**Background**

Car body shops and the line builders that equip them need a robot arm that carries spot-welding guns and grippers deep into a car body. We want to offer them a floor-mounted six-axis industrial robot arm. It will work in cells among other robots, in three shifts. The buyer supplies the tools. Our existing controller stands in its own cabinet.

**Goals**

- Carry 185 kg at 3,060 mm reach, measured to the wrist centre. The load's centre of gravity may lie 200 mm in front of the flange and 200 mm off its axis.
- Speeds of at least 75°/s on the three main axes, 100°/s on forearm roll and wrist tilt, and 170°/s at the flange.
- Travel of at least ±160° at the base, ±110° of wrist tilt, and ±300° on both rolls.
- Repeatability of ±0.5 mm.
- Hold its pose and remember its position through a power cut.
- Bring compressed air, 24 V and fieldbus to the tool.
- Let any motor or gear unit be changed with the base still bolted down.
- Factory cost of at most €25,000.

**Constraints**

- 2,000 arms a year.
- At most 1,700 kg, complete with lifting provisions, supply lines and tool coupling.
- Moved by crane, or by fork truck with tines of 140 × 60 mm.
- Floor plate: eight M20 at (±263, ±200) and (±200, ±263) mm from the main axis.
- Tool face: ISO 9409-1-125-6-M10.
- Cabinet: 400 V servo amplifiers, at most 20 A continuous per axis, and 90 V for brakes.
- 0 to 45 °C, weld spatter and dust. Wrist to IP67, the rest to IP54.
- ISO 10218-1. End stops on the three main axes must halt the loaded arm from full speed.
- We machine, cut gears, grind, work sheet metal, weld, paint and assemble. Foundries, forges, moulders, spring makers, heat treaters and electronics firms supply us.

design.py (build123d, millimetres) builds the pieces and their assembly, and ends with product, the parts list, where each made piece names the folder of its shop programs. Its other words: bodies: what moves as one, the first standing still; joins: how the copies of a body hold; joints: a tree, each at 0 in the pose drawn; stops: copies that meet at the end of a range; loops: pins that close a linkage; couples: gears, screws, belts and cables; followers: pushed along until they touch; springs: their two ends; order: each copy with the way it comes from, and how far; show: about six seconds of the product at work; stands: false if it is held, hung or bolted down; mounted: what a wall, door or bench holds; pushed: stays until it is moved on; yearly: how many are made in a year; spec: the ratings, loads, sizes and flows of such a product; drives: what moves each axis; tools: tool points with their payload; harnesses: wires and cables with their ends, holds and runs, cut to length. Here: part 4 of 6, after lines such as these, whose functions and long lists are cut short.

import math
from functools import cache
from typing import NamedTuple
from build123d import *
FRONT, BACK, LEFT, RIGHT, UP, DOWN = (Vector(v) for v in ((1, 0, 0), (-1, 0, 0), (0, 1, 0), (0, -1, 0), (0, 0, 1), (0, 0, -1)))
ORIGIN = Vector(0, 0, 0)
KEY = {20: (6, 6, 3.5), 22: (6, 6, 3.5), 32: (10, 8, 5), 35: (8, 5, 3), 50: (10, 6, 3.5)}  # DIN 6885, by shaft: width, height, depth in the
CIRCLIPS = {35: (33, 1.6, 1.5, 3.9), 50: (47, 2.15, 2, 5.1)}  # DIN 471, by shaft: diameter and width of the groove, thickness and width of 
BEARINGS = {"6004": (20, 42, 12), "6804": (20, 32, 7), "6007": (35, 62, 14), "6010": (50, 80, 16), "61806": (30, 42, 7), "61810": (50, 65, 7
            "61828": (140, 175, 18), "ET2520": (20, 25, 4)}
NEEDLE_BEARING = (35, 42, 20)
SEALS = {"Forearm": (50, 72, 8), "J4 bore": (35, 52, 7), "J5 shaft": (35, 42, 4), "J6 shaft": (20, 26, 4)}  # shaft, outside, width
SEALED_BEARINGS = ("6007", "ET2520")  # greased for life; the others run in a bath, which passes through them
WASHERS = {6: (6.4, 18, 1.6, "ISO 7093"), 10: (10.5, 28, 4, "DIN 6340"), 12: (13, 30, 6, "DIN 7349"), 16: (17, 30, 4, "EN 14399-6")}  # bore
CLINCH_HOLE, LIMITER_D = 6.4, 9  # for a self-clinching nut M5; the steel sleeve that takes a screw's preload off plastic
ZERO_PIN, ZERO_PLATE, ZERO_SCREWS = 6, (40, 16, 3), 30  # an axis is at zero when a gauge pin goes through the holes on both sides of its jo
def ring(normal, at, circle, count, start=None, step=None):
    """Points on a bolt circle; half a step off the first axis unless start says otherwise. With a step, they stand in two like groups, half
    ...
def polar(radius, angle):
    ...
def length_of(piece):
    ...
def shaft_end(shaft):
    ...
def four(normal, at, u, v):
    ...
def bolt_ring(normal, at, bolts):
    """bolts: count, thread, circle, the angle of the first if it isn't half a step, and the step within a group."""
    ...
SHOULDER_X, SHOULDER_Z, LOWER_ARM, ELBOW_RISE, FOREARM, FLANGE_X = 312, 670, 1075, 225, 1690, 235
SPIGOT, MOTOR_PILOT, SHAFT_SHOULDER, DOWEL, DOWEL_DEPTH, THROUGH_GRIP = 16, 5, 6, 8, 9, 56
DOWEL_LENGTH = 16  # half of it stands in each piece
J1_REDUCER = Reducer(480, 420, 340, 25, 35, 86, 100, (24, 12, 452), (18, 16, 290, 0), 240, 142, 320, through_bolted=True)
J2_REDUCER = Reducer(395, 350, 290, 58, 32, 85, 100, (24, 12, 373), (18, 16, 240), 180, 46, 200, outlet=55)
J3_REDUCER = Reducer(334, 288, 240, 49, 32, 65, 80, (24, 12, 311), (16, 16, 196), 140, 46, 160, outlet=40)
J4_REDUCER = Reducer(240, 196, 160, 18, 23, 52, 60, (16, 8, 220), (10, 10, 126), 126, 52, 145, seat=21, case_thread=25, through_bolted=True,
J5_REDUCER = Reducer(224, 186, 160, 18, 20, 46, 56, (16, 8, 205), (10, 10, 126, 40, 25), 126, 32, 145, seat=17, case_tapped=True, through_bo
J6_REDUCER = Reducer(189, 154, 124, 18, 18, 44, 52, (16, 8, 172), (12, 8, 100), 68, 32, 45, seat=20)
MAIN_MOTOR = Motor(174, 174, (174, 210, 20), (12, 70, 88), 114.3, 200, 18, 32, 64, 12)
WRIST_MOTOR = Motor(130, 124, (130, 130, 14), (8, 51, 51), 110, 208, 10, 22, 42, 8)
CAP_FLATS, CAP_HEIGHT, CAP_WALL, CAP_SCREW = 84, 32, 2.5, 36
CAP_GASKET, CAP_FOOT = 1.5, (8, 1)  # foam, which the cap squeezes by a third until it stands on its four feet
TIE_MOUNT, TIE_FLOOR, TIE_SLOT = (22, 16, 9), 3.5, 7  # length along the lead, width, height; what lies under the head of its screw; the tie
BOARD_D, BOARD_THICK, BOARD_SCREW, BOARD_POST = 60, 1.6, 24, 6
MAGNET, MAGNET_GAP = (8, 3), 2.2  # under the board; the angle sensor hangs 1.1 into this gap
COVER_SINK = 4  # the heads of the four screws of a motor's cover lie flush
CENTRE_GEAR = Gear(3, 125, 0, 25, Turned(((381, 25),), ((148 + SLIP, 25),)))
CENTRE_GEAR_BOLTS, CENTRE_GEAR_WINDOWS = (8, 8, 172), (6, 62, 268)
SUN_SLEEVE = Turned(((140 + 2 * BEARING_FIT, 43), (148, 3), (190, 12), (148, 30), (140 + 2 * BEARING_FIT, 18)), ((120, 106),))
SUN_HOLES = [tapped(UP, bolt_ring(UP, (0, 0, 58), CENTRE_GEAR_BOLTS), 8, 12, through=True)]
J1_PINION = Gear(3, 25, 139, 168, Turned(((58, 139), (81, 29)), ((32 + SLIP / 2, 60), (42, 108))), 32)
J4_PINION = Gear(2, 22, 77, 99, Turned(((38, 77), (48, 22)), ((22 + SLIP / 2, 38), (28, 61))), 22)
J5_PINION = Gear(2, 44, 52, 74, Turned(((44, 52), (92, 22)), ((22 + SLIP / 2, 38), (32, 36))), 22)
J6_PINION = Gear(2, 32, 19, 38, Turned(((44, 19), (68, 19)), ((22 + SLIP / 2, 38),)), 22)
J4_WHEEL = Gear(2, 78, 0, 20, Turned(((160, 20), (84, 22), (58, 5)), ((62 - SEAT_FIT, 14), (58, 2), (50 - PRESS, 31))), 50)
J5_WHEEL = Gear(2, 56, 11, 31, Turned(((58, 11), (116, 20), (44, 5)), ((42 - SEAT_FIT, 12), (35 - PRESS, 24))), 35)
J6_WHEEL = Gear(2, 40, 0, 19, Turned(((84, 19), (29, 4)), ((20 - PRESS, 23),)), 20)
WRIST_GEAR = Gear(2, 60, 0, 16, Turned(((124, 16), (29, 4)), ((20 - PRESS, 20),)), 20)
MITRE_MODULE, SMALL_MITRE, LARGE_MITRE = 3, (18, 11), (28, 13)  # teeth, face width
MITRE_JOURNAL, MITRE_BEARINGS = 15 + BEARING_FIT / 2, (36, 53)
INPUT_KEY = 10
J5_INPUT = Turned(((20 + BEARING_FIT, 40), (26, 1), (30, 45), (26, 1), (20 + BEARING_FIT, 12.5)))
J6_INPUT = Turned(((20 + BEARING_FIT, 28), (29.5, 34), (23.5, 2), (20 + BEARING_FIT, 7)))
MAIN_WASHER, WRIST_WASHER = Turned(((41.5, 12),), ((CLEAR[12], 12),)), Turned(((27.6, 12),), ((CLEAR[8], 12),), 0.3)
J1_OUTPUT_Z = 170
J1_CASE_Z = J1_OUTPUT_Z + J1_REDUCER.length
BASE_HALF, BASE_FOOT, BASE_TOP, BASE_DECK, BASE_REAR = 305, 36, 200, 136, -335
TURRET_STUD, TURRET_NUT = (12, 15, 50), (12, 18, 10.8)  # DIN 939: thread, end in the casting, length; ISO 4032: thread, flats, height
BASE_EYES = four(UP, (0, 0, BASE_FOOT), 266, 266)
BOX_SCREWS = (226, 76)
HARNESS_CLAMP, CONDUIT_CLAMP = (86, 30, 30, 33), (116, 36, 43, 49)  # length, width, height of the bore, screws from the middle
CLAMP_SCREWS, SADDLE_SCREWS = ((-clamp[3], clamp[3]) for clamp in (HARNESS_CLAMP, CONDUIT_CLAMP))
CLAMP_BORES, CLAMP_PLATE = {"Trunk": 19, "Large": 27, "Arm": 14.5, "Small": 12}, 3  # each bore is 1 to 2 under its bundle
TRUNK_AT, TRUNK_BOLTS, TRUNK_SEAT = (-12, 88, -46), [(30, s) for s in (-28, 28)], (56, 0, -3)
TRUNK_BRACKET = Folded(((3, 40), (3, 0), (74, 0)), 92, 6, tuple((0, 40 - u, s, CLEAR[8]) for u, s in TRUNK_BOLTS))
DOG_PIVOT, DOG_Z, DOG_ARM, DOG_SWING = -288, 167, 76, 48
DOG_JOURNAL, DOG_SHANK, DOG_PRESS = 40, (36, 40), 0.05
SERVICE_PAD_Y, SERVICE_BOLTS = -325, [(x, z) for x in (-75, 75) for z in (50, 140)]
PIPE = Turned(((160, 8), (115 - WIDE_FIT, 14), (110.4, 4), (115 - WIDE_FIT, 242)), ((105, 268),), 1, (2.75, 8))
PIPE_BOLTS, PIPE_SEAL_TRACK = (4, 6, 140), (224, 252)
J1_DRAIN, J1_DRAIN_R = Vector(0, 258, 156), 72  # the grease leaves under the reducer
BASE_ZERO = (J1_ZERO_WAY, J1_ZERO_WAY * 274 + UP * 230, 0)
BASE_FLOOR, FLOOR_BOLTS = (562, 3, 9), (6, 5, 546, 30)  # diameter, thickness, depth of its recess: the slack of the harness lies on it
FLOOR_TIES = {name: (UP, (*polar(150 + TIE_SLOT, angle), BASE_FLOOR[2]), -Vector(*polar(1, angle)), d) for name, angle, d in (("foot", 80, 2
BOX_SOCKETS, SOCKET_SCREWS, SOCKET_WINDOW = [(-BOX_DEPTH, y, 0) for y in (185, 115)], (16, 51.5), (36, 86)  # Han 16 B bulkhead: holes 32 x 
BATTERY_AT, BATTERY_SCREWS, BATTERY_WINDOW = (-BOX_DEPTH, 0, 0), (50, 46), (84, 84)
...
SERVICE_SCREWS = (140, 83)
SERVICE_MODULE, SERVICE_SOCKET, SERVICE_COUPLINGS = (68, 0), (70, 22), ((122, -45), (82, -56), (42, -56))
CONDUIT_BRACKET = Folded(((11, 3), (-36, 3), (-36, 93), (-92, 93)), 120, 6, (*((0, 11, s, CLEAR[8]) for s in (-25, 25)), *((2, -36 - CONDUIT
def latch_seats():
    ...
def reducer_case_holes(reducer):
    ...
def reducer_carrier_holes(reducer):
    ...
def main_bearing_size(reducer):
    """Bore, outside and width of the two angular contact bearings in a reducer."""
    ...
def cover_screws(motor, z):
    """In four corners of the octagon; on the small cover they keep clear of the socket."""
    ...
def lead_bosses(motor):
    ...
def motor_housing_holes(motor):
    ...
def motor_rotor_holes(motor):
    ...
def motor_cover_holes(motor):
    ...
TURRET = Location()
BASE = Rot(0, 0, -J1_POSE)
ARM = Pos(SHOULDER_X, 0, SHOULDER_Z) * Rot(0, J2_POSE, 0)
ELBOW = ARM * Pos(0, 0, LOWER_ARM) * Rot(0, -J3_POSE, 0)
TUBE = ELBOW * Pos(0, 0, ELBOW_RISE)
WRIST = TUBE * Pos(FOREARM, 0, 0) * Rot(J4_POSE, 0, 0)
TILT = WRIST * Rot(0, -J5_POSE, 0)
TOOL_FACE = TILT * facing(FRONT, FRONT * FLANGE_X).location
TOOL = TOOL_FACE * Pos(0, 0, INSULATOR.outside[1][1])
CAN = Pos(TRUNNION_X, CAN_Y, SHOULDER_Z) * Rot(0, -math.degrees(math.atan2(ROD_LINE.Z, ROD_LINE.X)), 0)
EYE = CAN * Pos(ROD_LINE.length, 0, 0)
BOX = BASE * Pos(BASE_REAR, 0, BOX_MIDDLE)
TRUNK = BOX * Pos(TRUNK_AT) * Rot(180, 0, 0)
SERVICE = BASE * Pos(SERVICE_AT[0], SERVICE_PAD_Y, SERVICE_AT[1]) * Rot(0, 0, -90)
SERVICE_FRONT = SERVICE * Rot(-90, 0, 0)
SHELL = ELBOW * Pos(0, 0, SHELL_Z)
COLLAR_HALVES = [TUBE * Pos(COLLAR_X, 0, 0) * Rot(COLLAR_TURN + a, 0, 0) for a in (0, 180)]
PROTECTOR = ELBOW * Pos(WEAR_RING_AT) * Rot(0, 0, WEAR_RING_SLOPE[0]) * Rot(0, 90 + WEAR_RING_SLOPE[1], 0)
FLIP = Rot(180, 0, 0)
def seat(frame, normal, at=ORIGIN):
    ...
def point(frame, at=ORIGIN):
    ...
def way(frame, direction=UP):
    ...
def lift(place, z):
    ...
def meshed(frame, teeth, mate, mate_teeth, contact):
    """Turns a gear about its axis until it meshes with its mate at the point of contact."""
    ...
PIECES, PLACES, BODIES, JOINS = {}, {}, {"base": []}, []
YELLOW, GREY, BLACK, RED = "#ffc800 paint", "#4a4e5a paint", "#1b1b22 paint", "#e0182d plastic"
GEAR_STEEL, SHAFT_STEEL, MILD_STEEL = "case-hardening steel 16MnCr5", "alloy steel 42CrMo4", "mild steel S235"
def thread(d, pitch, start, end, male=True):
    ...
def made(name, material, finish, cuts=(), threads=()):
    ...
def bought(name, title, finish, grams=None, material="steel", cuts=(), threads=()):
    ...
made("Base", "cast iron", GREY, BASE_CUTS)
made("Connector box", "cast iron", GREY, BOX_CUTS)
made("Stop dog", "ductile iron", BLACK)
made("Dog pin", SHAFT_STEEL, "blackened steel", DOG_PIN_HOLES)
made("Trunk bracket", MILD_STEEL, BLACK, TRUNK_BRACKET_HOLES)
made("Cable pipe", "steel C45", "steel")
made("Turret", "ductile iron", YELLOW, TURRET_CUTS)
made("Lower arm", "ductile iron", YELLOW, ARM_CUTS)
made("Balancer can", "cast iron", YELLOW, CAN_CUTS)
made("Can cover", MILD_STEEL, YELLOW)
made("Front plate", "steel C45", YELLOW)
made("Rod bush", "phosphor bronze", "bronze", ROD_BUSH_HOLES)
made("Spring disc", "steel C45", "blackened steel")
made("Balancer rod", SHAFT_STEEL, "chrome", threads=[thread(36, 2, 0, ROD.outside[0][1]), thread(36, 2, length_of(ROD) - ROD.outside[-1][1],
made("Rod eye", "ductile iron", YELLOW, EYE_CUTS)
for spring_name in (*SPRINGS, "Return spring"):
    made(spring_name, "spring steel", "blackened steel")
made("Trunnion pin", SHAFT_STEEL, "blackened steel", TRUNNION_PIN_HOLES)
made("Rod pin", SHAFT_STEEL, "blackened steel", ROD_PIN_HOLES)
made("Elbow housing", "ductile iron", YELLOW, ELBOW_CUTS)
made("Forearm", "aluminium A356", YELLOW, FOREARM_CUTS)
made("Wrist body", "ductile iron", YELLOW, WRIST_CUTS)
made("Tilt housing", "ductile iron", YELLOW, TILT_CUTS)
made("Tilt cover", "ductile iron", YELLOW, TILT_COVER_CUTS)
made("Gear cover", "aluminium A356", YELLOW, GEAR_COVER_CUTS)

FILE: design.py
for gear_name in ("Centre gear", "J1 pinion", "J4 pinion", "J5 pinion", "J6 pinion", "J4 wheel", "J5 wheel", "J6 wheel", "Wrist gear"):
    made(gear_name, GEAR_STEEL, "steel")  # the flanks are ground to DIN 6 after hardening
for shaft_name in ("J4 shaft", "J5 shaft", "J6 shaft", "J4 shaft end", "J5 shaft end", "J6 shaft end", "Cross shaft"):
    made(shaft_name, SHAFT_STEEL, "steel")
made("Zero plate", MILD_STEEL, "blackened steel")
made("Main washer", SHAFT_STEEL, "steel")
made("Wrist washer", SHAFT_STEEL, "steel")
made("Tool flange", SHAFT_STEEL, "blackened steel", TOOL_FLANGE_HOLES + TOOL_FLANGE_RIM_HOLES)
made("Insulating disc", "phenolic laminate", "#3a2c22 plastic")
made("Encoder cap", "PC-ABS", RED)
made("Cap gasket", "foam", "black rubber")  # closed-cell EPDM
made("Encoder board", "FR4", "green")
made("Fork pocket", "structural steel S355", BLACK)
for fork_name in ("Brace foot", "Brace tube", "Brace gusset", "Brace rib", "Brace head"):
    made(fork_name, MILD_STEEL, BLACK)
made("Service box", MILD_STEEL, GREY)
made("Service cover", MILD_STEEL, GREY)
made("Conduit bracket", MILD_STEEL, BLACK)
made("Housing carrier", MILD_STEEL, BLACK, CARRIER_HOLES)
made("Base floor", MILD_STEEL, BLACK)
made("Cable guard", MILD_STEEL, BLACK)
made("Bus plate", MILD_STEEL, BLACK)
made("Carrier spacer", "aluminium 6061-T6", "aluminium")
made("Bus spacer", "aluminium 6061-T6", "aluminium")
made("Housing tray", "PP", "#7d8ea6 plastic")
made("Housing lid", "PP", "#a9b7cb plastic")
made("Wrist collar", "aluminium A356", "#2c2c3a paint", COLLAR_CUTS)

# By axis: sizes, kind, ratio, N m allowed while starting and stopping, grams of case, carrier and each main bearing.
REDUCERS = {
    "J1": (J1_REDUCER, "hollow cycloidal reducer, size 320", 35.6, 7840, 36000, 36000, 2500),
    "J2": (J2_REDUCER, "cycloidal reducer, size 700", 265.3, 17500, 37000, 60000, 2000),
    "J3": (J3_REDUCER, "cycloidal reducer, size 500", 256.7, 12250, 21500, 33000, 1200),
    "J4": (J4_REDUCER, "hollow cycloidal reducer, size 120", 36.75, 2940, 7600, 9000, 400),
    "J5": (J5_REDUCER, "cycloidal reducer, size 125", 121, 3060, 5000, 8200, 300),
    "J6": (J6_REDUCER, "cycloidal reducer, size 80", 81, 1960, 4000, 4800, 200)}
for axis, (sizes, kind, ratio, _, case_grams, carrier_grams, bearing_grams) in REDUCERS.items():
    title = f"{kind}, {ratio}:1, with output seal"
    bought(f"{axis} reducer case", title, YELLOW if axis == "J5" else "blackened steel", case_grams, cuts=reducer_case_holes(sizes))
    bought(f"{axis} reducer carrier", title, "steel", carrier_grams, cuts=reducer_carrier_holes(sizes))
    bought(f"{axis} main bearing", title, "steel", bearing_grams)
    bought(f"{axis} input gear", title, "steel", cuts=SUN_HOLES * (axis == "J1"))
    if axis in ("J5", "J6"):
        bought(f"{axis} end plate", title, "steel")

MOTORS = {"Main": (MAIN_MOTOR, "AC servo motor 4.5 kW, 400 V, 30 N m and 18 A at stall (100 N m peak), 4000 rpm at most, with shaft seal and 90 V spring brake", 25000),
          "Wrist": (WRIST_MOTOR, "AC servo motor 2.5 kW, 400 V, 12 N m and 9 A at stall (40 N m peak), 4000 rpm at most, with shaft seal and 90 V spring brake", 12000)}
for kind, (sizes, title, grams) in MOTORS.items():
    bought(f"{kind} motor housing", title, BLACK, 0.19 * grams, "aluminium", motor_housing_holes(sizes))
    bought(f"{kind} motor stator", title, "copper", 0.36 * grams)
    bought(f"{kind} motor rotor", title, "steel", 0.24 * grams, cuts=motor_rotor_holes(sizes))
    bought(f"{kind} motor brake", title, "zinc steel", 0.14 * grams)
    bought(f"{kind} motor bearing", title, "steel", 0.018 * grams)
    bought(f"{kind} motor cover", title, "#e0182d paint", 0.034 * grams, "aluminium", motor_cover_holes(sizes))
PIECES["J2 motor housing"] = dict(PIECES["Main motor housing"])
bought("Encoder magnet", "disc magnet 8 x 3, NdFeB N35SH, magnetised across its diameter", "nickel", 1.1)

bought("Small mitre gear", "hardened mitre gear, module 3, 18 teeth, bore 20", "steel")  # the supplier finishes hub, bore and keyway of each to order
bought("J6 mitre pinion", "hardened mitre gear, module 3, 18 teeth, splined bore", "steel")
bought("J5 mitre pinion", "hardened mitre gear, module 3, 28 teeth, splined bore", "steel")
bought("J5 mitre wheel", "hardened mitre gear, module 3, 28 teeth, bore 20", "steel")
bought("Mitre spacer", "spacer sleeve 20 x 26 x 8", "steel")
bought("Tail spacer", "spacer ring 20 x 23.5 x 3", "steel")
bought("Bearing spacer", "spacer ring 37 x 41.9 x 10", "steel")
bought("Shim", "shim ring DIN 988 30 x 42 x 1", "steel")
bought("Needle bearing", "drawn-cup needle roller bearing HK3520-2RS, 35 x 42 x 20", "steel", 45)
for clip_size, (_, _, clip_thickness, _) in CIRCLIPS.items():
    bought(f"Circlip {clip_size}", f"circlip DIN 471 {clip_size} x {clip_thickness}", "blackened steel", material="spring steel")
    PIECES[f"Circlip {clip_size}"]["flexible"] = True
for seal_name, seal_sizes in SEALS.items():
    bought(f"{seal_name} seal", "rotary shaft seal {} x {} x {}, nbr".format(*seal_sizes), "black rubber", material="rubber")
bought("Rod wiper", "press-in rod wiper 50 x 58 x 7, nbr", "black rubber", material="rubber")
bought("Pipe bush", "push-in rubber edge bush for a bore of 105", "black rubber", material="rubber")
bought("Trunnion bush", "wrapped bronze bush with collar and grease pockets, ISO 3547, 40/44 x 26", "bronze")
bought("Eye bush", "wrapped bronze bush with collar and grease pockets, ISO 3547, 40/44 x 20", "bronze")
bought("Pipe seal", "rotary shaft seal 115 x 140 x 12, type AS, nbr", "black rubber", 90, "rubber")
bought("Tilt seal", "rotary shaft seal 60 x 85 x 8, type AS, nbr", "black rubber", 25, "rubber")
bought("Sealing cap", "bore sealing cap 90 x 10, nbr", "black rubber", 50, "rubber")
bought("Flange cap", "bore sealing cap 22 x 7, nbr", "black rubber", 5, "rubber")
bought("Pipe guard", "clip-on edge guard for a wall of 5 mm, 345 long", "black rubber", 30, "rubber")
bought("Buffer", "rubber stop buffer 50 x 15, stud M10", "black rubber", 70, threads=[thread(10, 1.5, -15, 0)])
bought("Grease nipple", "cone-head lubricating nipple M10x1", "zinc steel", 6, threads=[thread(10, 1, -5.5, 0)])
bought("Grease plug", "collared port plug M10x1 with seal coating", "blackened steel", 7, threads=[thread(10, 1, -7, 0)])
bought("Drain plug", "collared port plug M16x1.5 with seal coating", "blackened steel", 24, threads=[thread(16, 1.5, -12, 0)])
bought("Eye bolt", "eye bolt DIN580 M20, 1200 kg, steel C15E, zinc-plated", "zinc steel", 440, threads=[thread(20, 2.5, -30, 0)])
bought("Turret stud", "stud DIN 939 M12 x 50, class 10.9", "blackened steel", threads=[thread(12, 1.75, -TURRET_STUD[1], 0), thread(12, 1.75, TURRET_STUD[2] - 30, TURRET_STUD[2])])
bought("Rod nut", "hexagon nut ISO 8673 M36x2", "blackened steel", threads=[thread(36, 2, 0, 31, False)])
for clamp_name, clamp_bore in CLAMP_BORES.items():
    bought(f"{clamp_name} clamp half", f"cable clamp half 86 x 30 x 30, PP, bore {clamp_bore}", "black plastic", material="PP")
bought("Tie mount", "screw-on cable tie mount for M5, heat-stabilised, with ties for 125 C", "black plastic", material="PA6")
bought("Clamp plate", "steel cover plate for a cable clamp, holes 66 apart", "zinc steel")
for colour, finish in (("Black", "black plastic"), ("Red", RED)):
    bought(f"{colour} conduit cap", "conduit clamp NW 52, cap with steel sleeves", finish, material="PA6")
bought("Conduit saddle", "conduit clamp NW 52, saddle with steel sleeves", "black plastic", material="PA6")
bought("Wear ring", "conduit protector NW 52, hinged ring that snaps shut", "#e9e2d6 plastic", material="PA6")
bought("Guide saddle", "sliding guide for conduit NW 52, saddle with steel sleeves", "black plastic", material="PA6")
bought("Guide cap", "sliding guide for conduit NW 52, cap with steel sleeves", "black plastic", material="PA6")
bought("Spring holder", "spring holder for conduit NW 52, hinged ring that snaps shut", "black plastic", material="PA6")
bought("Slide bush", "slide bush for conduit NW 52", "black plastic", material="PA6")
bought("Conduit anchor", "end holder for conduit NW 52 with ribbed bore and cable star, hinged shell that snaps shut", "black plastic", material="PA6")
bought("Conduit reducer", "reducer for conduit NW 52 to NW 22, hinged shell that snaps shut", "black plastic", material="PA6")
bought("Housing latch", "clip-on latch for a rim of 8 mm, 24 wide", "#c9ced8 plastic", 14, "PA6")
for coding, connector_parts in (("motor", ("Panel socket", "Plug hood")), ("encoder", ("Encoder socket", "Encoder hood"))):
    for connector_part, grams in zip(connector_parts, (260, 380)):
        bought(connector_part, f"heavy-duty {coding} connector set, size 16 B, 500 V: bulkhead socket with locking levers, hood, coding pins, and modular inserts with twin terminals", "aluminium", grams, "aluminium")
bought("Lashing strap", "lashing strap 22 mm with cam buckle", "#c4d6f2 fabric", 25, "fabric")
bought("Strap buckle", "lashing strap 22 mm with cam buckle", "zinc steel", 45, "zinc")
bought("Battery case", "battery case for 4 D cells in series, 6 V, panel mount, closed behind, with brass inserts and a 0.5 A resettable fuse in its lead", "black plastic", 150, "ABS", BATTERY_LID_HOLES)
bought("Battery lid", "lid with contact bridges for the battery case", "#33353f plastic", 70, "ABS")
bought("Battery cell", "alkaline cell LR20 (D), 1.5 V", "zinc steel", 140)
bought("Bus module", "fieldbus I/O module IP67, 24 V, 6 W", "#9aa3b2 paint", 900, "aluminium")
bought("Spare inlet", "capped inlet M32 for the lead of a welding gun", "aluminium", 180, "aluminium", threads=[thread(32, 1.5, -18, 0)])
bought("Split gland", "split cable gland M32 with an insert for three lines", "black plastic", 35, "PA6", threads=[thread(32, 1.5, -18, 0)])
bought("Feed-through", "panel feed-through for M12 plugs, 4 poles, 4 A, thread M16", "nickel", 30, "brass", threads=[thread(16, 1.5, -18, 0)])
bought("Panel nut M32", "lock nut M32x1.5", "brass", material="brass", threads=[thread(32, 1.5, 0, 5, False)])
bought("Hose coupling", "self-sealing bulkhead hose coupling M16 for 12 mm hose", "brass", material="brass", threads=[thread(16, 1.5, -18, 0)])
bought("Panel nut M16", "lock nut M16x1.5", "brass", material="brass", threads=[thread(16, 1.5, 0, 5, False)])
bought("Tool changer", "tool changer, robot side, 300 kg, with lock valve and media modules", "#22242c paint", 9000, "aluminium", CHANGER_HOLES)
bought("Bolt sleeve", "insulating sleeve with collar for an M10 bolt, glass epoxy", "#3a2c22 plastic", 4, "phenolic laminate")


# ================================================================ fitting: each call places copies and gives their step of the order


def put(name, body, places, comes=UP, travel=60, **joins):
    """comes: the way that the piece comes from, in its own frame. joins: the kind of join, and the copy or copies that it is made with."""
    places = places if isinstance(places, list) else [places]
    first = len(PLACES.setdefault(name, [])) + 1
    names = [f"{name}-{first + k}" for k in range(len(places))]
    PLACES[name] += places
    BODIES.setdefault(body, []).extend(names)
    JOINS.extend([copy, other, kind] for copy in names for kind, others in joins.items() for other in ([others] if isinstance(others, str) else others))
    return {"put": names, "from": way(places[0], comes), "travel": travel}


def last(name):
    return f"{name}-{len(PLACES[name])}"


def together(*steps):
    return {**steps[0], "put": [name for step in steps for name in step["put"]]}


def group(name, comes, travel, *steps):
    return [{"group": name, "steps": [{"put": steps[0]["put"]}, *steps[1:]]}, {"put": ["@" + name], "from": comes, "travel": travel}]


def standard(name, title, finish="blackened steel", **more):
    PIECES.setdefault(name, {"bought": title, "finish": finish, **more})
    return name


def screws(body, frame, normal, points, size, length):
    """Class 12.9; those without a lock nut are set with thread locker."""
    name = standard(f"Screw M{size}x{length}", f"ISO4762 M{size}x{length}")
    return put(name, body, [seat(frame, normal, p) for p in points], travel=length + 5)


def screw_ring(body, frame, normal, at, bolts, length):
    return screws(body, frame, normal, bolt_ring(normal, at, bolts), bolts[1], length)


def washers(body, frame, normal, points, size):
    _, outside, thick, norm = WASHERS[size]
    name = standard(f"Washer M{size}", f"large washer {norm} M{size}, {outside} x {thick}, zinc steel", "zinc steel", material="steel")
    return put(name, body, [seat(frame, normal, p) for p in points], travel=10)


def lock_nuts(body, frame, normal, points, size):
    return put(standard(f"Lock nut M{size}", f"ISO7040 M{size}", "zinc steel"), body, [seat(frame, normal, p) for p in points], travel=15)


def limiters(body, frame, points, length):
    name = standard(f"Steel sleeve {length}", f"steel spacer sleeve for M6, {LIMITER_D} x {length}", "zinc steel", material="steel")
    return put(name, body, [frame * Pos(p) for p in points], travel=12)


def sideways(step, *ways):
    """Splits a step whose straight way is blocked further out: each copy comes in from the nearest of these sides."""
    at = {name: point(PLACES[name.rsplit("-", 1)[0]][int(name.rsplit("-", 1)[1]) - 1]) for name in step["put"]}
    middle = sum(at.values(), Vector()) / len(at)
    sides = {name: max(range(len(ways)), key=lambda k: ways[k].dot(p - middle)) for name, p in at.items()}
    return [{"put": [name for name in at if sides[name] == k], "path": [step["from"] * step["travel"], ways[k] * 250]} for k in sorted(set(sides.values()))]

def clocking_pin(body, frame, normal, at, centre, into):
    """A diamond pin. The press holds it by its flats, with the lands square to the line from centre."""
    name = standard("Diamond pin 8x16", "hardened locating pin 8 x 16, shank m6, diamond head f7", "steel", material="steel")
    return put(name, body, lift(frame * Plane(at, x_dir=Vector(at) - centre, z_dir=normal).location, -DOWEL_LENGTH / 2), travel=20, press=into)


def dowels(body, frame, normal, points, into):
    """A round dowel and a diamond pin, which set a cover."""
    name = standard("Dowel 8x16", "hardened dowel pin ISO 8734 8 x 16", "steel", material="steel")
    first, second = points
    return together(put(name, body, lift(seat(frame, normal, first), -DOWEL_LENGTH / 2), travel=20, press=into), clocking_pin(body, frame, normal, second, first, into))


def key(body, place, shaft, length, into):
    width, height, _ = KEY[shaft]
    name = standard(f"Key {width}x{height}x{length}", f"parallel key DIN 6885 A {width} x {height} x {length}", "steel", material="steel")
    return put(name, body, place, FRONT, 15, press=into)


def bearing(number, place, inner, outer, comes=UP, travel=60, seated="press"):
    """inner, outer: the body of that ring, and the copy that it is pressed to, if any. seated: glue is retaining compound."""
    bore, outside, width = BEARINGS[number]
    title = f"ball bearing {number}{'-2RS' * (number in SEALED_BEARINGS)} C3, {bore} x {outside} x {width}"
    return together(*(put(standard(f"Bearing {number} {side}", title, "steel", material="steel"), body, place, comes, travel, **({join: mate[0]} if mate else {}))
                      for side, join, (body, *mate) in (("inner", "press", inner), ("outer", seated, outer))))


def seal_ring(body, place, bore, cord, travel=90):
    return put(standard(f"O-ring {bore}x{cord}", f"ORING {bore}x{cord}", "black rubber"), body, place, DOWN, travel)


def grease_inlet(body, frame, port):
    return put("Grease nipple", body, lift(seat(frame, *port), -1), travel=20)


def grease_outlet(body, frame, port):
    return put("Grease plug", body, lift(seat(frame, *port), -1), travel=20)


def grease_fittings(body, frame, ports):
    return [grease_inlet(body, frame, ports[0]), grease_outlet(body, frame, ports[1])]


def zero_plate(body, frame, mark):
    normal, at, angle = mark
    place = seat(frame, normal, at) * Rot(0, 0, angle)
    return [put("Zero plate", body, place, travel=10), screws(body, place, UP, ring(UP, UP * ZERO_PLATE[2], ZERO_SCREWS, 2, 0), 4, 10)]


def reducer_unit(axis, case_body, case_place, carrier_body, carrier_place):
    sizes = REDUCERS[axis][0]
    width = main_bearing_size(sizes)[2]
    return [together(put(f"{axis} reducer case", case_body, case_place), put(f"{axis} reducer carrier", carrier_body, carrier_place),
                     put(f"{axis} main bearing", case_body, [lift(case_place, z) for z in (2 - sizes.rear, sizes.nose - width - 2)])),
            seal_ring(case_body, lift(case_place, -8), sizes.spigot - 5, 3), seal_ring(carrier_body, lift(carrier_place, sizes.length - 1.2) * FLIP, sizes.face_seal, 3)]


def output_dowel(axis, body, carrier_place, into):
    sizes = REDUCERS[axis][0]
    return clocking_pin(body, carrier_place, DOWN, (sizes.dowel_circle / 2, 0, sizes.length), UP * sizes.length, into)


MOTOR_COPIES, HOLDS, CLAMP_CAPS = {}, {}, []


def tie_mounts(body, frame, ties):
    steps = []
    for name, (normal, at, along, d) in ties.items():
        place = frame * Plane(at, x_dir=along, z_dir=normal).location
        steps += [put("Tie mount", body, place, travel=15), screws(body, place, UP, [UP * TIE_FLOOR], 5, 10)]
        HOLDS[name] = {"tie": last("Tie mount"), "at": point(place, (TIE_SLOT, 0, TIE_MOUNT[2] + d / 2)), "along": way(place, FRONT)}
    return steps


def motor_unit(axis, kind, body, place, gear, gear_place, screw_seat, screw_length, washer=None, turned=False):
    """A motor with its encoder and its gear, built aside and bolted on. screw_seat: where in the gear the centre screw or its washer bears."""
    sizes, rotor = MOTORS[kind][0], f"{axis} rotor"
    housing = "J2 motor housing" if turned else f"{kind} motor housing"
    size, u, v = sizes.bolts
    top = lift(place, sizes.length + sizes.cover)
    steps = [together(put(housing, body, place), put(f"{kind} motor stator", body, place), put(f"{kind} motor brake", body, place),
                      put(f"{kind} motor bearing", body, [lift(place, z) for z in (6, sizes.length - 16)]), put(f"{kind} motor cover", body, lift(place, sizes.length)),
                      put(f"{kind} motor rotor", rotor, lift(gear_place, -SHAFT_SHOULDER) * FLIP)),
             screws(body, top, UP, cover_screws(sizes, -COVER_SINK), 4, sizes.cover + 2),
             put("Encoder magnet", rotor, lift(top, BOARD_POST - MAGNET_GAP - MAGNET[1]), travel=10, glue=last(f"{kind} motor rotor")),
             put("Encoder board", body, lift(top, BOARD_POST)), screws(body, top, UP, [(0, y, BOARD_POST + BOARD_THICK) for y in (-BOARD_SCREW, BOARD_SCREW)], 3, 8),
             put("Cap gasket", body, top), put("Encoder cap", body, lift(top, CAP_FOOT[1])), screws(body, top, UP, four(UP, (0, 0, 3 + CAP_FOOT[1]), CAP_SCREW, CAP_SCREW), 4, 10),
             seal_ring(body, lift(place, 1), round(sizes.pilot) + 6, 2.5), put(gear, rotor, gear_place, travel=80)]
    if washer:
        steps.append(put(f"{kind} washer", rotor, lift(gear_place, screw_seat), travel=120))
    steps.append(screws(rotor, gear_place, UP, [(0, 0, screw_seat + (length_of(washer) if washer else 0))], sizes.centre_screw, screw_length) | {"travel": 150})
    MOTOR_COPIES[axis] = {"place": place, "sizes": sizes, **{part: last(name) for part, name in (
        ("housing", housing), ("stator", f"{kind} motor stator"), ("rotor", f"{kind} motor rotor"), ("cover", f"{kind} motor cover"), ("board", "Encoder board"))}}
    tie = tie_mounts(body, place, {f"{axis} lead": lead_bosses(sizes)[axis in ("J1", "J3")]})
    on_bench, in_place = (tie, []) if kind == "Main" else ([], tie)  # on a wrist motor the mount stands in the way of the key for a flange screw
    return [*group(f"{axis} motor", way(place), 200, *steps, *on_bench),
            screws(body, place, UP, four(UP, (0, 0, sizes.flange[2]), *((v, u) if turned else (u, v))), size, 35 if kind == "Main" else 25), *in_place]


def split_clamp(name, body, middle, saddle, cap, *fastening):
    """The saddle goes on before the cables; the cap and its fastening wait in CLAMP_CAPS until they are laid."""
    step = put(saddle, body, middle * FLIP, DOWN, 20)
    HOLDS[name] = {"by": last(saddle), "at": point(middle), "along": way(middle, LEFT)}
    CLAMP_CAPS.extend([put(cap, body, middle, travel=20), *fastening])
    return step


def cable_clamp(size, body, name):
    half, height = f"{size} clamp half", HARNESS_CLAMP[2]
    middle = lift(CLAMPS[name], height)
    bolts = screws(body, middle, UP, [(s, 0, height + CLAMP_PLATE) for s in CLAMP_SCREWS], 6, 75 if name == "tool" else 70)
    return split_clamp(name, body, middle, half, half, put("Clamp plate", body, lift(middle, height), travel=20), *(sideways(bolts | {"travel": 72}, LEFT) if name == "elbow" else [bolts]))


def conduit_clamp(colour, body, name, sheet=0, side=None):
    """Without a colour it is a guide that the conduit slides in. On a sheet, the screws go through it into nuts, which come in from that side."""
    middle = lift(SADDLES[name], CONDUIT_CLAMP[2])
    nuts = sideways(lock_nuts(body, SADDLES[name], DOWN, [(s, 0, -sheet) for s in SADDLE_SCREWS], 8), side) if sheet else []
    halves = ("Conduit saddle", f"{colour} conduit cap") if colour else ("Guide saddle", "Guide cap")
    return split_clamp(name, body, middle, *halves, screws(body, middle, UP, [(s, 0, 14) for s in SADDLE_SCREWS], 8, 75 if sheet else 70), *nuts)


def close_clamps():
    steps, CLAMP_CAPS[:] = CLAMP_CAPS[:], []
    return steps


def harness_clamps():
    return [cable_clamp("Small", "turret", "stand"),
            *(cable_clamp("Arm", body, name) for body, name in (("turret", "turret"), ("lower arm", "arm low"), ("lower arm", "arm high"), ("forearm", "elbow"))),
            *close_clamps()]


def first_axis():
    case, carrier = (seat(frame, DOWN, (0, 0, J1_CASE_Z)) for frame in (TURRET, BASE))
    sun, gear = Pos(0, 0, SUN_BEARING_Z + 18 - length_of(SUN_SLEEVE)), Pos(0, 0, CENTRE_GEAR_Z)
    motor, pipe, dog = Pos(0, J1_MOTOR_Y, J1_MOTOR_Z), lift(BASE, BASE_DECK - 8), BASE * Pos(DOG_PIVOT, 0, DOG_Z)
    pinion = meshed(lift(motor, -SHAFT_SHOULDER) * FLIP, J1_PINION.teeth, gear, CENTRE_GEAR.teeth, (0, J1_MOTOR_Y / 2, CENTRE_GEAR_Z))
    studs = bolt_ring(UP, ORIGIN, J1_REDUCER.case_bolts)
    return group(
        "pedestal", UP, 100,
        put("Base", "base", BASE), output_dowel("J1", "base", carrier, "Base-1"), *zero_plate("base", BASE, BASE_ZERO),
        put("Stop dog", "stop dog", dog), put("Dog pin", "base", lift(dog, length_of(DOG_PIN) - DOG_SHANK[1]) * FLIP, DOWN, 90, press="Base-1"),
        put("Eye bolt", "base", [BASE * Pos(p + DOWN * 2) * Rot(0, 0, 45 * (-1) ** (k + 1)) for k, p in enumerate(BASE_EYES)], travel=40),
        *group("pipe", DOWN, 420, put("Cable pipe", "base", pipe), seal_ring("base", lift(pipe, 24) * FLIP, 110, 3, 270), put("Pipe bush", "base", pipe, DOWN, 20, press="Cable pipe-1")),
        screw_ring("base", pipe, DOWN, ORIGIN, PIPE_BOLTS, 16), *base_floor(),
        *group("J1 reducer", UP, 240, *reducer_unit("J1", "turret", case, "base", carrier)),
        screw_ring("base", BASE, UP, UP * (J1_OUTPUT_Z + THROUGH_GRIP), J1_REDUCER.output_bolts, 80) | {"travel": 160},
        *group("centre gear", UP, 160, put("J1 input gear", "J1 input", sun), put("Centre gear", "J1 input", gear),
               screw_ring("J1 input", gear, UP, (0, 0, 15), CENTRE_GEAR_BOLTS, 25),
               bearing("61828", lift(sun, 25), ("J1 input", "J1 input gear-1"), ("base", "J1 reducer carrier-1"), DOWN),
               bearing("61828", Pos(0, 0, SUN_BEARING_Z), ("J1 input", "J1 input gear-1"), ("turret",))),
        *group("turret", UP, 200, put("Turret", "turret", TURRET), put("Pipe seal", "turret", Pos(0, 0, PIPE_SEAL_Z + 12) * FLIP, travel=130, press="Turret-1"),
               put("Turret stud", "turret", [case * Pos(p) for p in studs], travel=20), *(step for mark in TURRET_ZEROS for step in zero_plate("turret", TURRET, mark)),
               *tie_mounts("turret", TURRET, TURRET_TIES), *cable_guard()),
        *sideways(put(standard("Nut M12", "ISO4032 M12"), "turret", [lift(case, J1_REDUCER.thick) * Pos(p) for p in studs], travel=16),  # class 10, on thread locker
                  *(Vector(*polar(1, angle)) for angle in (65, 155, 235, 305))),
        put("Pipe guard", "base", lift(pipe, length_of(PIPE)), travel=20, clamp="Cable pipe-1"),
        *motor_unit("J1", "Main", "turret", motor, "J1 pinion", pinion, J1_PINION.blank.inside[0][1], 35, MAIN_WASHER),
        *grease_fittings("turret", TURRET, [(UP, at) for at in J1_GREASE]), put("Drain plug", "base", seat(BASE, LEFT, J1_DRAIN), travel=30))


def second_axis():
    case, carrier = seat(TURRET, LEFT, (SHOULDER_X, J2_CASE_Y, SHOULDER_Z)), seat(ARM, LEFT, (0, J2_CASE_Y, 0))
    motor = seat(TURRET, RIGHT, (SHOULDER_X, J2_MOTOR_Y, SHOULDER_Z)) * Rot(0, 0, 90)
    return [
        *group("J2 reducer", LEFT, 120, *reducer_unit("J2", "turret", case, "lower arm", carrier)),
        screw_ring("turret", case, UP, (0, 0, J2_REDUCER.thick), J2_REDUCER.case_bolts, 50),
        *(put("Buffer", "turret", seat(TURRET, normal, at), travel=25) for normal, at in J2_BUFFERS),
        *group("lower arm", LEFT, 120, put("Lower arm", "lower arm", ARM), output_dowel("J2", "lower arm", carrier, "Lower arm-1"),
               *(put("Buffer", "lower arm", seat(ARM, normal, at), travel=25) for normal, at in J3_BUFFERS), *(step for mark in ARM_ZEROS for step in zero_plate("lower arm", ARM, mark))),
        screw_ring("lower arm", ARM, LEFT, (0, J2_OUTPUT_Y + HUB_WEB, 0), J2_REDUCER.output_bolts, 55),
        *motor_unit("J2", "Main", "turret", motor, "J2 input gear", lift(motor, -SHAFT_SHOULDER) * FLIP, 75, 35, turned=True),
        grease_inlet("turret", TURRET, J2_GREASE), *(grease_outlet("lower arm", ARM, port) for port in ARM_DRAINS)]


def balancer():
    disc_place, lid = seat(EYE, FRONT, BACK * (DISC_FROM_EYE + 22)), seat(CAN, BACK, FRONT * (CAN_FRONT + 22))
    cover, pin = seat(CAN, BACK, FRONT * CAN_REAR), seat(ARM, RIGHT, (-CRANK, EAR_Y[1][1] + 8, 0))
    bush, trunnions = lift(lid, -BUSH_COLLAR[1]) * Rot(0, 0, 180), [seat(TURRET, -side, at + side * 10) for side, at in TRUNNIONS]
    return [
        # The can is closed in a press. The fitting tool pushes the disc forward through the open rear until the rod pin is in; then the cover goes on.
        *group("balancer", way(CAN, BACK), 700, put("Balancer can", "balancer can", CAN),
               *(put("Trunnion bush", "balancer can", seat(CAN, -side, side * (CAN_BOSS + 2)), DOWN, press="Balancer can-1") for side in (RIGHT, LEFT)),
               *group("rod", way(CAN, FRONT), 600, put("Balancer rod", "balancer rod", lift(disc_place, length_of(SPRING_DISC) - sum(length for _, length in ROD.outside[:3]))), put("Spring disc", "balancer rod", disc_place, DOWN, 100),
                      put("Rod nut", "balancer rod", lift(disc_place, NUT_RECESS[1]) * FLIP)),  # nut and eye are set with high-strength thread locker
               *(put(name, "balancer can", lift(disc_place, 22 + k * SPRING_STEP), travel=700) for k, name in enumerate(SPRINGS)),
               *group("front plate", way(CAN, FRONT), 300, put("Front plate", "balancer can", lid), put("Rod bush", "balancer can", bush, DOWN, 140, press="Front plate-1"),
                      put("Rod wiper", "balancer can", bush, DOWN, 20, press="Rod bush-1"), put("Grease nipple", "balancer can", seat(bush, LEFT, ROD_BUSH_HOLES[0].points[0]), travel=20)),
               screw_ring("balancer can", lid, DOWN, ORIGIN, CAN_BOLTS, 40),
               *group("rod eye", way(CAN, FRONT), 60, put("Rod eye", "balancer rod", EYE),
                      *(put("Eye bush", "balancer rod", seat(EYE, -side, side * (EYE_WIDTH / 2 + 2)), DOWN, press="Rod eye-1") for side in (RIGHT, LEFT))),
               grease_outlet("balancer can", CAN, CAN_PLUG)),
        *(step for place in trunnions for step in (put("Trunnion pin", "turret", place, DOWN, 100), screw_ring("turret", place, DOWN, (0, 0, 5), TRUNNION_BOLTS, 16),
                                                   put("Grease nipple", "turret", place * FLIP, travel=20))),
        put("Rod pin", "lower arm", pin, DOWN, 220), screw_ring("lower arm", pin, DOWN, ORIGIN, ROD_PIN_BOLTS, 20), put("Grease nipple", "lower arm", pin * FLIP, travel=20),
        put("Can cover", "balancer can", cover), screw_ring("balancer can", cover, UP, (0, 0, CAN_COVER[1]), COVER_BOLTS, 16)]


SHAFTS = seat(TUBE, FRONT)
WHEELS = {"J4": lift(SHAFTS, J4_WHEEL_X), "J5": lift(SHAFTS, J5_WHEEL_X), "J6": lift(SHAFTS, J6_WHEEL_X)}


def shaft_clip(axis, shaft, at, comes):
    return put(f"Circlip {shaft.size}", f"{axis} shaft", lift(SHAFTS, at), comes, 90, snap=f"{axis} shaft{' end' * (at > shaft_end(shaft))}-1")


def shaft_unit(axis, sizes, *fittings):
    """A shaft gets its fittings and its wheel on the bench, and goes into the forearm from the rear."""
    body, shaft, (middle, length) = f"{axis} shaft", f"{axis} shaft-1", sizes.keys[0]
    tail = [put("Tail spacer", body, lift(SHAFTS, TAIL_BEARING.X), DOWN), bearing("6804", lift(SHAFTS, sizes.start), (body, shaft), ("forearm",), DOWN)] if axis == "J6" else []
    return group(body, way(TUBE, BACK), 1550, put(body, body, SHAFTS), put(f"{body} end", body, SHAFTS, weld=shaft), *fittings, key(body, lift(SHAFTS, middle), sizes.size, length, shaft),
                 put(f"{axis} wheel", body, WHEELS[axis], DOWN, press=shaft), *tail)


def drive_shafts():
    (rear, front), (middle, length) = FOREARM_BEARINGS, J4_SHAFT_END.keys[0]
    j4, j5, j6 = ((f"{axis} shaft", f"{axis} shaft-1") for axis in WHEELS)
    j4_end, j5_end = "J4 shaft end-1", "J5 shaft end-1"
    seals = lift(SHAFTS, FOREARM_SEALS[0] + SEALS["Forearm"][2]) * FLIP, lift(SHAFTS, FOREARM_SEALS[1])
    return [
        *(put("Forearm seal", "forearm", place, press="Forearm-1") for place in seals),
        *shaft_unit("J4", J4_SHAFT, put("Needle bearing", j4[0], lift(SHAFTS, NEEDLE_X), press=j4_end), put("J5 shaft seal", j4[0], lift(SHAFTS, NEEDLE_X + NEEDLE_BEARING[2]), press=j4_end),
                    shaft_clip("J4", J4_SHAFT, rear + BEARINGS["6010"][2], DOWN), bearing("6010", lift(SHAFTS, rear), j4, ("forearm", "Forearm-1"), DOWN)),
        shaft_clip("J4", J4_SHAFT, front - CIRCLIPS[50][2], UP), bearing("6010", lift(SHAFTS, front), (j4[0], j4_end), ("forearm",), travel=90),
        key(j4[0], lift(SHAFTS, middle), J4_SHAFT.size, length, j4_end), put("J4 input gear", j4[0], lift(SHAFTS, front + BEARINGS["6010"][2]), travel=70, press=j4_end),
        *shaft_unit("J5", J5_SHAFT, put("J6 shaft seal", j5[0], lift(SHAFTS, shaft_end(J5_SHAFT_END) - SEALS["J6 shaft"][2]), press=j5_end),
                    shaft_clip("J5", J5_SHAFT, J4_WHEEL_X + BEARINGS["6007"][2], DOWN), bearing("6007", WHEELS["J4"], j5, (j4[0], "J4 wheel-1"), DOWN, 80)),
        *shaft_unit("J6", J6_SHAFT, bearing("ET2520", lift(SHAFTS, STEADY_X), j6, j5[:1], travel=750), bearing("6004", WHEELS["J5"], j6, (j5[0], "J5 wheel-1"), DOWN))]


def wrist_motor(axis, at, socket_turn, pinion, wheel):
    place = seat(ELBOW, BACK, at) * Rot(0, 0, socket_turn)
    contact = (point(place) + point(TUBE, FRONT * CASE_REAR)) / 2
    gear = meshed(lift(place, -SHAFT_SHOULDER) * FLIP, pinion.teeth, WHEELS[axis], wheel.teeth, contact)
    return motor_unit(axis, "Wrist", "forearm", place, f"{axis} pinion", gear, pinion.blank.inside[0][1], 30, WRIST_WASHER)


def third_axis():
    case, carrier = seat(ELBOW, LEFT, (0, J3_CASE_Y, 0)), seat(ARM, LEFT, (0, J3_CASE_Y, LOWER_ARM))
    motor = seat(ELBOW, RIGHT, (0, J3_MOTOR_Y, 0)) * Rot(0, 0, 90)
    return [
        output_dowel("J3", "lower arm", carrier, "Lower arm-1"),
        *group("elbow", RIGHT, 120, put("Elbow housing", "forearm", ELBOW), *tie_mounts("forearm", ELBOW, ELBOW_TIES),
               *group("J3 reducer", LEFT, 120, *reducer_unit("J3", "forearm", case, "lower arm", carrier)),
               screw_ring("forearm", case, UP, (0, 0, J3_REDUCER.thick), J3_REDUCER.case_bolts, 50)),
        screw_ring("lower arm", ARM, LEFT, (0, J3_OUTPUT_Y + HUB_WEB, LOWER_ARM), J3_REDUCER.output_bolts, 55),
        *group("forearm", way(TUBE, FRONT), 150, put("Forearm", "forearm", TUBE),
               seal_ring("forearm", lift(SHAFTS, FOREARM_BEARINGS[0] - 1), FOREARM_PILOT - 5, 2.5), *drive_shafts()),
        *sideways(washers("forearm", TUBE, FRONT, bolt_ring(FRONT, FRONT * (CASE_FRONT + FOREARM_FLANGE), FOREARM_BOLTS), 12), LEFT, RIGHT),
        *sideways(screw_ring("forearm", TUBE, FRONT, FRONT * (CASE_FRONT + FOREARM_FLANGE + WASHERS[12][2]), FOREARM_BOLTS, 45), LEFT, RIGHT),
        *motor_unit("J3", "Main", "forearm", motor, "J3 input gear", lift(motor, -SHAFT_SHOULDER) * FLIP, 75, 35),
        *wrist_motor("J6", J6_MOTOR_AT, 0, J6_PINION, J6_WHEEL),
        *wrist_motor("J5", J5_MOTOR_AT, 0, J5_PINION, J5_WHEEL),
        *wrist_motor("J4", J4_MOTOR_AT, -90, J4_PINION, J4_WHEEL),
        *grease_fittings("forearm", ELBOW, [(RIGHT, at) for at in ELBOW_GREASE[::-1]]), grease_inlet("forearm", ELBOW, J3_GREASE), grease_inlet("forearm", TUBE, J4_GREASE)]


def cross_shaft(body, mitre, housing_body, housing):
    """The shaft comes in from the cheek with its bearing, and is pressed into the mitre gear that waits inside."""
    place, gear = lift(mitre, CROSS_SHAFT_Y), last("Small mitre gear")
    shaft = put("Cross shaft", body, place, press=gear)
    name = shaft["put"][0]
    return group(body, way(mitre), 130, shaft, bearing("6004", lift(mitre, CROSS_BEARING_Y), (body, name), (housing_body, housing), DOWN),
                 put("Mitre spacer", body, lift(mitre, CROSS_BEARING_Y - 8), DOWN), *(key(body, lift(place, middle), 20, length, name) for middle, length in CROSS_KEYS))

def wrist():
    small, large, spur = SMALL_MITRE[0], LARGE_MITRE[0], WRIST_GEAR.teeth
    pinions = lift(SHAFTS, FOREARM) * FLIP
    j5_wheel = meshed(seat(WRIST, RIGHT), large, pinions, large, point(WRIST, (-1, -1, 0)))
    first = meshed(seat(WRIST, LEFT), small, pinions, small, point(WRIST, (-1, 1, 0)))
    second = meshed(seat(TILT, LEFT, FRONT * CROSS_X), spur, first, spur, point(TILT, FRONT * (CROSS_X / 2)))
    j6_wheel = meshed(seat(TILT, FRONT, FRONT * CROSS_X), small, second, small, point(TILT, (CROSS_X + 1, 1, 0)))
    case4, carrier4 = seat(TUBE, FRONT, FRONT * J4_CASE_X), seat(WRIST, FRONT, FRONT * (J4_CASE_X - FOREARM))
    case5, carrier5 = (seat(frame, LEFT, LEFT * J5_CASE_Y) for frame in (TILT, WRIST))
    case6 = seat(TILT, FRONT, FRONT * J6_CASE_X)
    face, flange = TOOL_FACE, lift(TOOL_FACE, -length_of(TOOL_FLANGE))
    front_bearing, rear_bearing = (bearing("61806", lift(pinions, z), ("J6 shaft", "J6 mitre pinion-1"), ("J5 shaft", "J5 mitre pinion-1"), seated="glue") for z in MITRE_BEARINGS)
    return [
        *group("wrist", way(TUBE, FRONT), 350, put("Wrist body", "wrist", WRIST),
               *(bearing("61810", lift(pinions, z - NECK_BEARING_X), ("J5 shaft", "J5 mitre pinion-1"), ("wrist", "Wrist body-1"), DOWN, 130) for z in (7, 0)),
               *group("mitre pinions", way(WRIST, FRONT), 160, put("J5 mitre pinion", "J5 shaft", pinions),
                      # The small pinion stands on the anvil while its bearings are pressed on, and then slides into the large one on retaining compound.
                      *group("J6 mitre", way(WRIST, FRONT), 60, put("J6 mitre pinion", "J6 shaft", pinions),
                             front_bearing, put("Bearing spacer", "J5 shaft", lift(pinions, MITRE_BEARINGS[0] + BEARINGS["61806"][2])), rear_bearing)),
               {"put": put("Small mitre gear", "first cross shaft", first)["put"], "path": [way(WRIST, FRONT * 13), way(WRIST, RIGHT * 130)]},
               *cross_shaft("first cross shaft", first, "wrist", "Wrist body-1"),
               put("Sealing cap", "wrist", seat(WRIST, FRONT, FRONT * (WRIST_NOSE - 10)), press="Wrist body-1"),
               output_dowel("J5", "wrist", carrier5, "Wrist body-1"),
               *group("J5 reducer", way(WRIST, RIGHT), 80, *reducer_unit("J5", "tilt housing", case5, "wrist", carrier5),
                      put("J5 input gear", "J5 input", lift(j5_wheel, 36), UP, 120), bearing("6004", lift(j5_wheel, -J5_OUTPUT_Y), ("J5 input", "J5 input gear-1"), ("wrist", "J5 reducer carrier-1"), DOWN),
                      bearing("6004", lift(j5_wheel, 23.5 + length_of(J5_INPUT)), ("J5 input", "J5 input gear-1"), ("wrist",)), put("Mitre spacer", "J5 input", lift(j5_wheel, -J5_OUTPUT_Y - 8), DOWN),
                      key("J5 input", lift(j5_wheel, 36 + INPUT_KEY), 20, 18, "J5 input gear-1"), put("J5 mitre wheel", "J5 input", j5_wheel, DOWN, press="J5 input gear-1")),
               screw_ring("wrist", carrier5, DOWN, (0, 0, J5_REDUCER.length - THROUGH_GRIP), J5_REDUCER.output_bolts, 70), put("J5 end plate", "tilt housing", case5, DOWN),
               *group("tilt housing", way(WRIST, LEFT), 280, put("Tilt housing", "tilt housing", TILT),
                      put("Small mitre gear", "second cross shaft", second) | {"from": way(TILT, FRONT), "travel": 90},
                      *cross_shaft("second cross shaft", second, "tilt housing", "Tilt housing-1"),
                      *group("J6 reducer", way(TILT, FRONT), 80, *reducer_unit("J6", "tilt housing", case6, "flange", case6),
                             put("J6 end plate", "tilt housing", case6, DOWN), bearing("61806", lift(j6_wheel, 36), ("J6 input", "Small mitre gear-3"), ("tilt housing", "J6 end plate-1"), DOWN),
                             *group("J6 input", way(TILT, BACK), 100, put("J6 input gear", "J6 input", lift(j6_wheel, 22)), key("J6 input", lift(j6_wheel, 22 + INPUT_KEY), 20, 18, "J6 input gear-1"),
                                    put("Small mitre gear", "J6 input", j6_wheel, DOWN, press="J6 input gear-1")),
                             bearing("6804", lift(j6_wheel, 15 + length_of(J6_INPUT)), ("J6 input", "J6 input gear-1"), ("flange",))),
                      screw_ring("tilt housing", case6, UP, (0, 0, J6_REDUCER.thick), J6_REDUCER.case_bolts, 30),
                      bearing("61912", seat(TILT, LEFT, LEFT * TILT_BEARING_Y), ("wrist",), ("tilt housing", "Tilt housing-1"), DOWN, 40),
                      put("Tilt seal", "tilt housing", seat(TILT, LEFT, LEFT * (TILT_BEARING_Y - 8.2)), DOWN, 30, press="Tilt housing-1"),
                      dowels("tilt housing", TILT, RIGHT, TILT_PAD_DOWELS, "Tilt housing-1"), dowels("tilt housing", TILT, LEFT, GEAR_COVER_DOWELS, "Tilt housing-1")),
               put("Tilt cover", "tilt housing", TILT, RIGHT),
               screw_ring("tilt housing", case5, DOWN, (0, 0, -16), J5_REDUCER.case_bolts, 30),
               screws("tilt housing", TILT, RIGHT, [Vector(p) + RIGHT * 15 for p in TILT_PAD_BOLTS], 12, 35),
               *(step for body, mitre, shaft in (("first cross shaft", first, "Cross shaft-1"), ("second cross shaft", second, "Cross shaft-2")) for step in (
                   put("Wrist gear", body, lift(mitre, GEAR_Y), press=shaft), bearing("6004", lift(mitre, CHEEK_Y[1]), (body, shaft), ("tilt housing",)))),
               put("Shim", "tilt housing", [lift(mitre, CHEEK_Y[1] + BEARINGS["6004"][2]) for mitre in (first, second)], travel=10),
               put("Gear cover", "tilt housing", TILT, LEFT), screws("tilt housing", TILT, LEFT, [Vector(p) + LEFT * 7 for p in GEAR_COVER_SCREWS], 6, 16),  # on flange sealant
               *grease_fittings("tilt housing", TILT, WRIST_GREASE), grease_inlet("tilt housing", TILT, J6_GREASE),
               grease_outlet("wrist", WRIST, J4_DRAIN), output_dowel("J4", "wrist", carrier4, "Wrist body-1"),
               *group("J4 reducer", way(TUBE, BACK), 60, *reducer_unit("J4", "forearm", case4, "wrist", carrier4),
                      put("J4 bore seal", "wrist", lift(carrier4, J4_REDUCER.length) * FLIP, DOWN, 20, press="J4 reducer carrier-1")),
               screw_ring("wrist", carrier4, DOWN, (0, 0, J4_REDUCER.length - THROUGH_GRIP), J4_REDUCER.output_bolts, 70)),
        *sideways(screw_ring("forearm", case4, UP, (0, 0, J4_REDUCER.thick), J4_REDUCER.case_bolts, 45), LEFT, RIGHT),
        *group("tool flange", way(face), 40, put("Tool flange", "flange", flange), output_dowel("J6", "flange", case6, "Tool flange-1"),
               put("Flange cap", "flange", lift(face, -17), press="Tool flange-1"), put("Grease plug", "flange", seat(flange, *J6_DRAIN), travel=20)),
        screw_ring("flange", face, UP, (0, 0, -8.5), J6_REDUCER.output_bolts, 25),
        put(standard("Dowel 10x20", "ISO2338 10x20", "steel"), "flange", face * Pos(*TOOL_DOWEL_AT, -10), press="Tool flange-1"),
        put("Insulating disc", "flange", lift(face, -6)),
        *group("tool changer", way(face), 60, put("Tool changer", "flange", TOOL), put("Dowel 10x20", "flange", face * Pos(*CHANGER_DOWEL_AT, 4), DOWN, press="Tool changer-1"),
               put("Bolt sleeve", "flange", [face * Pos(p) for p in bolt_ring(UP, (0, 0, 14), TOOL_BOLTS)], travel=100)),
        washers("flange", face, UP, bolt_ring(UP, (0, 0, 35), TOOL_BOLTS), 10) | {"travel": 80},
        screw_ring("flange", face, UP, (0, 0, 39), TOOL_BOLTS, 50) | {"travel": 130}]


EARTH_SCREWS = {}


def bus_unit(name, body, wall, earth):
    """A module on its sheet, and beside it the screw for its earth jumper."""
    place = MODULES[name]
    heads = [*four(UP, (0, 0, 5), *BUS_SCREWS), Vector(earth)]
    steps = [put("Bus module", body, place), screws(body, place, UP, heads, 5, 16), lock_nuts(body, place, DOWN, [(p.X, p.Y, -wall) for p in heads], 5)]
    EARTH_SCREWS[name] = [*((steps[1]["put"][k], heads[k]) for k in (1 if name == "base" else 0, -1)), last("Lock nut M5")]
    return steps


def feed_throughs(name, size, places):
    return [put(name, "base", places), put(f"Panel nut M{size}", "base", [lift(place, -SERVICE_SHEET) * FLIP for place in places], travel=30)]


def base_fittings():
    battery = seat(BOX, BACK, BATTERY_AT)
    sockets = [seat(BOX, BACK, at) for at in BOX_SOCKETS]
    return [
        # The tail of the harness hangs out of the tunnel. It is wired into the box and clamped there, and the box is pushed home.
        *group("connector box", way(BOX, BACK), 100, put("Connector box", "base", BOX),
               *(step for name, place in zip(("Encoder socket", "Panel socket"), sockets)
                 for step in (put(name, "base", place), screws("base", place, UP, four(UP, (0, 0, 4), *SOCKET_SCREWS), 4, 12))),
               put("Battery case", "base", battery, travel=80), screws("base", battery, UP, four(UP, UP * (BATTERY_FLANGE - BATTERY_SINK), *BATTERY_SCREWS), 4, 12),
               put("Battery cell", "base", [battery * Pos(p) for p in four(UP, UP * (BATTERY_FLANGE - CELL_LENGTH), CELL_STEP, CELL_STEP)], travel=80),
               put("Battery lid", "base", lift(battery, BATTERY_FLANGE)), screws("base", battery, UP, [p + UP * BATTERY_LID for p in BATTERY_LID_HOLES[0].points], 4, 12),
               put("Trunk bracket", "base", TRUNK, FRONT), screws("base", TRUNK, FRONT, [(TRUNK_BRACKET.thickness, s, u) for u, s in TRUNK_BOLTS], 8, 20),
               cable_clamp("Trunk", "base", "trunk"), *close_clamps()),
        screws("base", BOX, BACK, four(BACK, BACK * 22, *BOX_SCREWS), 8, 35) | {"travel": 130},
        screws("base", BOX, RIGHT, [Vector(BOX_EARTH) + LEFT], 8, 12), screws("base", BOX, RIGHT, [Vector(BOX_BLANK) + LEFT * 1.5], 6, 12),
        *(put(name, "base", lift(place, 28)) for name, place in zip(("Encoder hood", "Plug hood"), sockets)),
        *group("service box", way(SERVICE, FRONT), 60, put("Service box", "base", SERVICE), *feed_throughs("Split gland", 32, [GLAND]),
               *sideways(put(standard("Clinch nut", "CLINCH M5", "zinc steel"), "base", [seat(SERVICE, BACK, p) for p in four(BACK, (143, 0, 0), *SERVICE_SCREWS)], travel=10, press="Service box-1"),
                         way(SERVICE, LEFT), way(SERVICE, RIGHT))),
        screws("base", BASE, RIGHT, [(x, SERVICE_PAD_Y - SERVICE_SHEET, z) for x, z in SERVICE_BOLTS], 8, 16)]


def base_floor():
    """It stays on for good: the harnesses go in and out through the tunnel and the pipe."""
    floor = seat(BASE, DOWN, UP * BASE_FLOOR[2])
    nuts = [seat(BASE, DOWN, Vector(at) + DOWN * BASE_FLOOR[1]) for _, at, *_ in FLOOR_TIES.values()]
    return [*group("base floor", DOWN, 30, put("Base floor", "base", floor), put(standard("Clinch nut", "CLINCH M5", "zinc steel"), "base", nuts, travel=10, press="Base floor-1"),
                   *tie_mounts("base", BASE, FLOOR_TIES)),
            screw_ring("base", floor, UP, UP * BASE_FLOOR[1], FLOOR_BOLTS, 10)]


def cable_guard():
    place = lift(seat(TURRET, RIGHT, GUARD_AT), -GUARD[2])
    return [*group("cable guard", LEFT, 30, put("Cable guard", "turret", place), screws("turret", place, DOWN, [GUARD_EARTH], 8, 16), lock_nuts("turret", place, UP, [(*GUARD_EARTH, GUARD[2])], 8)),
            screws("turret", place, DOWN, GUARD_SCREWS, 6, 12)]


def service_cover():
    return [
        *group("service cover", way(SERVICE, FRONT), 170, put("Service cover", "base", SERVICE_FRONT),
               *feed_throughs("Spare inlet", 32, INLETS[:1]), *feed_throughs("Hose coupling", 16, INLETS[1:]), *feed_throughs("Feed-through", 16, FEEDS),
               *bus_unit("base", "base", SERVICE_SHEET, Vector(SERVICE_EARTH) - SERVICE_MODULE)),
        screws("base", SERVICE, FRONT, four(FRONT, (149, 0, 0), *SERVICE_SCREWS), 5, 10)]


def fork_pockets():
    pockets = [Pos(side * (FORK_PAD_Y + FORK[1] / 2) + UP * FORK_Z) * Rot(0, 0, 90 + 90 * side.Y) for side in (RIGHT, LEFT)]
    foot, thick, half = lift(pockets[0], FORK[2] / 2), BRACE_FOOT[2], BRACE_TUBE[0] / 2
    straps = [pockets[0] * Pos(x, 0, 0) for x in (-STRAP_X, STRAP_X)]
    return [
        *(step for place in pockets for step in (
            put("Fork pocket", "turret", place, RIGHT),
            washers("turret", place, RIGHT, [p + RIGHT * FORK_WALL for p in FORK_HOLES[0].points], 16) | {"travel": 240},
            screws("turret", place, RIGHT, [p + RIGHT * (FORK_WALL + WASHERS[16][2]) for p in FORK_HOLES[0].points], 16, 35) | {"travel": 240})),
        *group("transport brace", UP, 60, put("Brace foot", "turret", foot, rests="Fork pocket-1"), put("Brace tube", "turret", lift(foot, thick), weld="Brace foot-1"),  # MIG fillet welds
               *(put(name, "turret", foot * Rot(0, 0, a) * Pos(half, thick / 2, thick) * Rot(90, 0, 0), FRONT, weld="Brace tube-1")
                 for name, angles in (("Brace gusset", (0, 180)), ("Brace rib", (90, 270))) for a in angles),
               put("Brace head", "turret", seat(foot, FRONT, (half, 0, thick + BRACE_TUBE[2])), weld="Brace tube-1")),
        {"put": put("Lashing strap", "turret", straps, tie="Fork pocket-1")["put"], "in_place": "tied"}, put("Strap buckle", "turret", straps, travel=20)]


def dress_pack():
    carrier, bus, bracket = lift(ELBOW, CARRIER_Z), seat(ELBOW, RIGHT, (BUS_AT[0], BUS_Y, BUS_AT[1])), Pos(CONDUIT_FOOT)
    washered = SHELL_WALL + WASHERS[6][2]
    cover = service_cover()
    *module, module_nuts = bus_unit("elbow", "forearm", BUS_PLATE[2], BUS_EARTH)
    return [
        put("Conduit bracket", "turret", bracket, BACK), screws("turret", bracket, UP, [(0, s, 6) for s in (-25, 25)], 8, 20),
        conduit_clamp("Black", "turret", "turret right", CONDUIT_BRACKET.thickness, BACK), conduit_clamp("Red", "turret", "turret left"),
        conduit_clamp("Red", "lower arm", "post low"), conduit_clamp("Red", "lower arm", "post high"),
        put("Carrier spacer", "forearm", [TUBE * Pos(x, 0, PAD_R) for x in CARRIER_PADS]), put("Housing carrier", "forearm", carrier),
        screws("forearm", carrier, UP, [(x, y, CARRIER_THICK) for x, y in CARRIER_BOSSES], 10, 20),
        screws("forearm", carrier, UP, [(x, 0, CARRIER_THICK) for x in CARRIER_PADS], 10, 80),
        put("Housing tray", "forearm", SHELL), limiters("forearm", SHELL, [(x, y, -SHELL_LOW) for x, y in SHELL_SCREWS], SHELL_WALL),
        washers("forearm", SHELL, UP, [(x, y, SHELL_WALL - SHELL_LOW) for x, y in SHELL_SCREWS], 6),
        screws("forearm", SHELL, UP, [(x, y, washered - SHELL_LOW) for x, y in SHELL_SCREWS], 6, 12) | {"travel": 100},
        put("Bus spacer", "forearm", [seat(TUBE, RIGHT, (x, -PAD_R, 0)) for x in BUS_PADS]),
        put("Bus plate", "forearm", bus), screws("forearm", TUBE, RIGHT, [(x, BUS_Y - BUS_PLATE[2], 0) for x in BUS_PADS], 10, 120),
        *module, *sideways(module_nuts, way(TUBE), way(TUBE, DOWN)),
        *(put("Wrist collar", "forearm", half, LEFT, 130, clamp="J4 reducer case-1") for half in COLLAR_HALVES),
        *(screws("forearm", half, LEFT, [(COLLAR_SEAT / 2, COLLAR_GRIP, COLLAR_SCREW_R)], 6, 25) | {"travel": 80} for half in COLLAR_HALVES),
        conduit_clamp("Red", "forearm", "forearm", CARRIER_THICK, LEFT), conduit_clamp(None, "forearm", "wrist"), cable_clamp("Large", "flange", "tool"),
        put("Conduit anchor", "forearm", ANCHOR, LEFT, 80), put("Slide bush", "forearm", lift(HOLDER, RETURN_FITTED), LEFT, 80), put("Spring holder", "conduit", HOLDER, LEFT, 80), put("Return spring", "forearm", HOLDER, LEFT, 80),
        put("Conduit reducer", "conduit", NECK), *close_clamps(), put("Wear ring", "conduit", PROTECTOR),
        put("Housing lid", "forearm", SHELL, travel=80), *(put("Housing latch", "forearm", SHELL * place, FRONT, 20, clamp=("Housing tray-1", "Housing lid-1")) for place in latch_seats()), *cover]


QUARTER = Rot(0, 0, 90)
HOLDER, ANCHOR = seat(SHELL, FRONT, (HOLDER_X, SHELL_OUT[1], 0)), seat(SHELL, FRONT, (*SHELL_IN, 0))
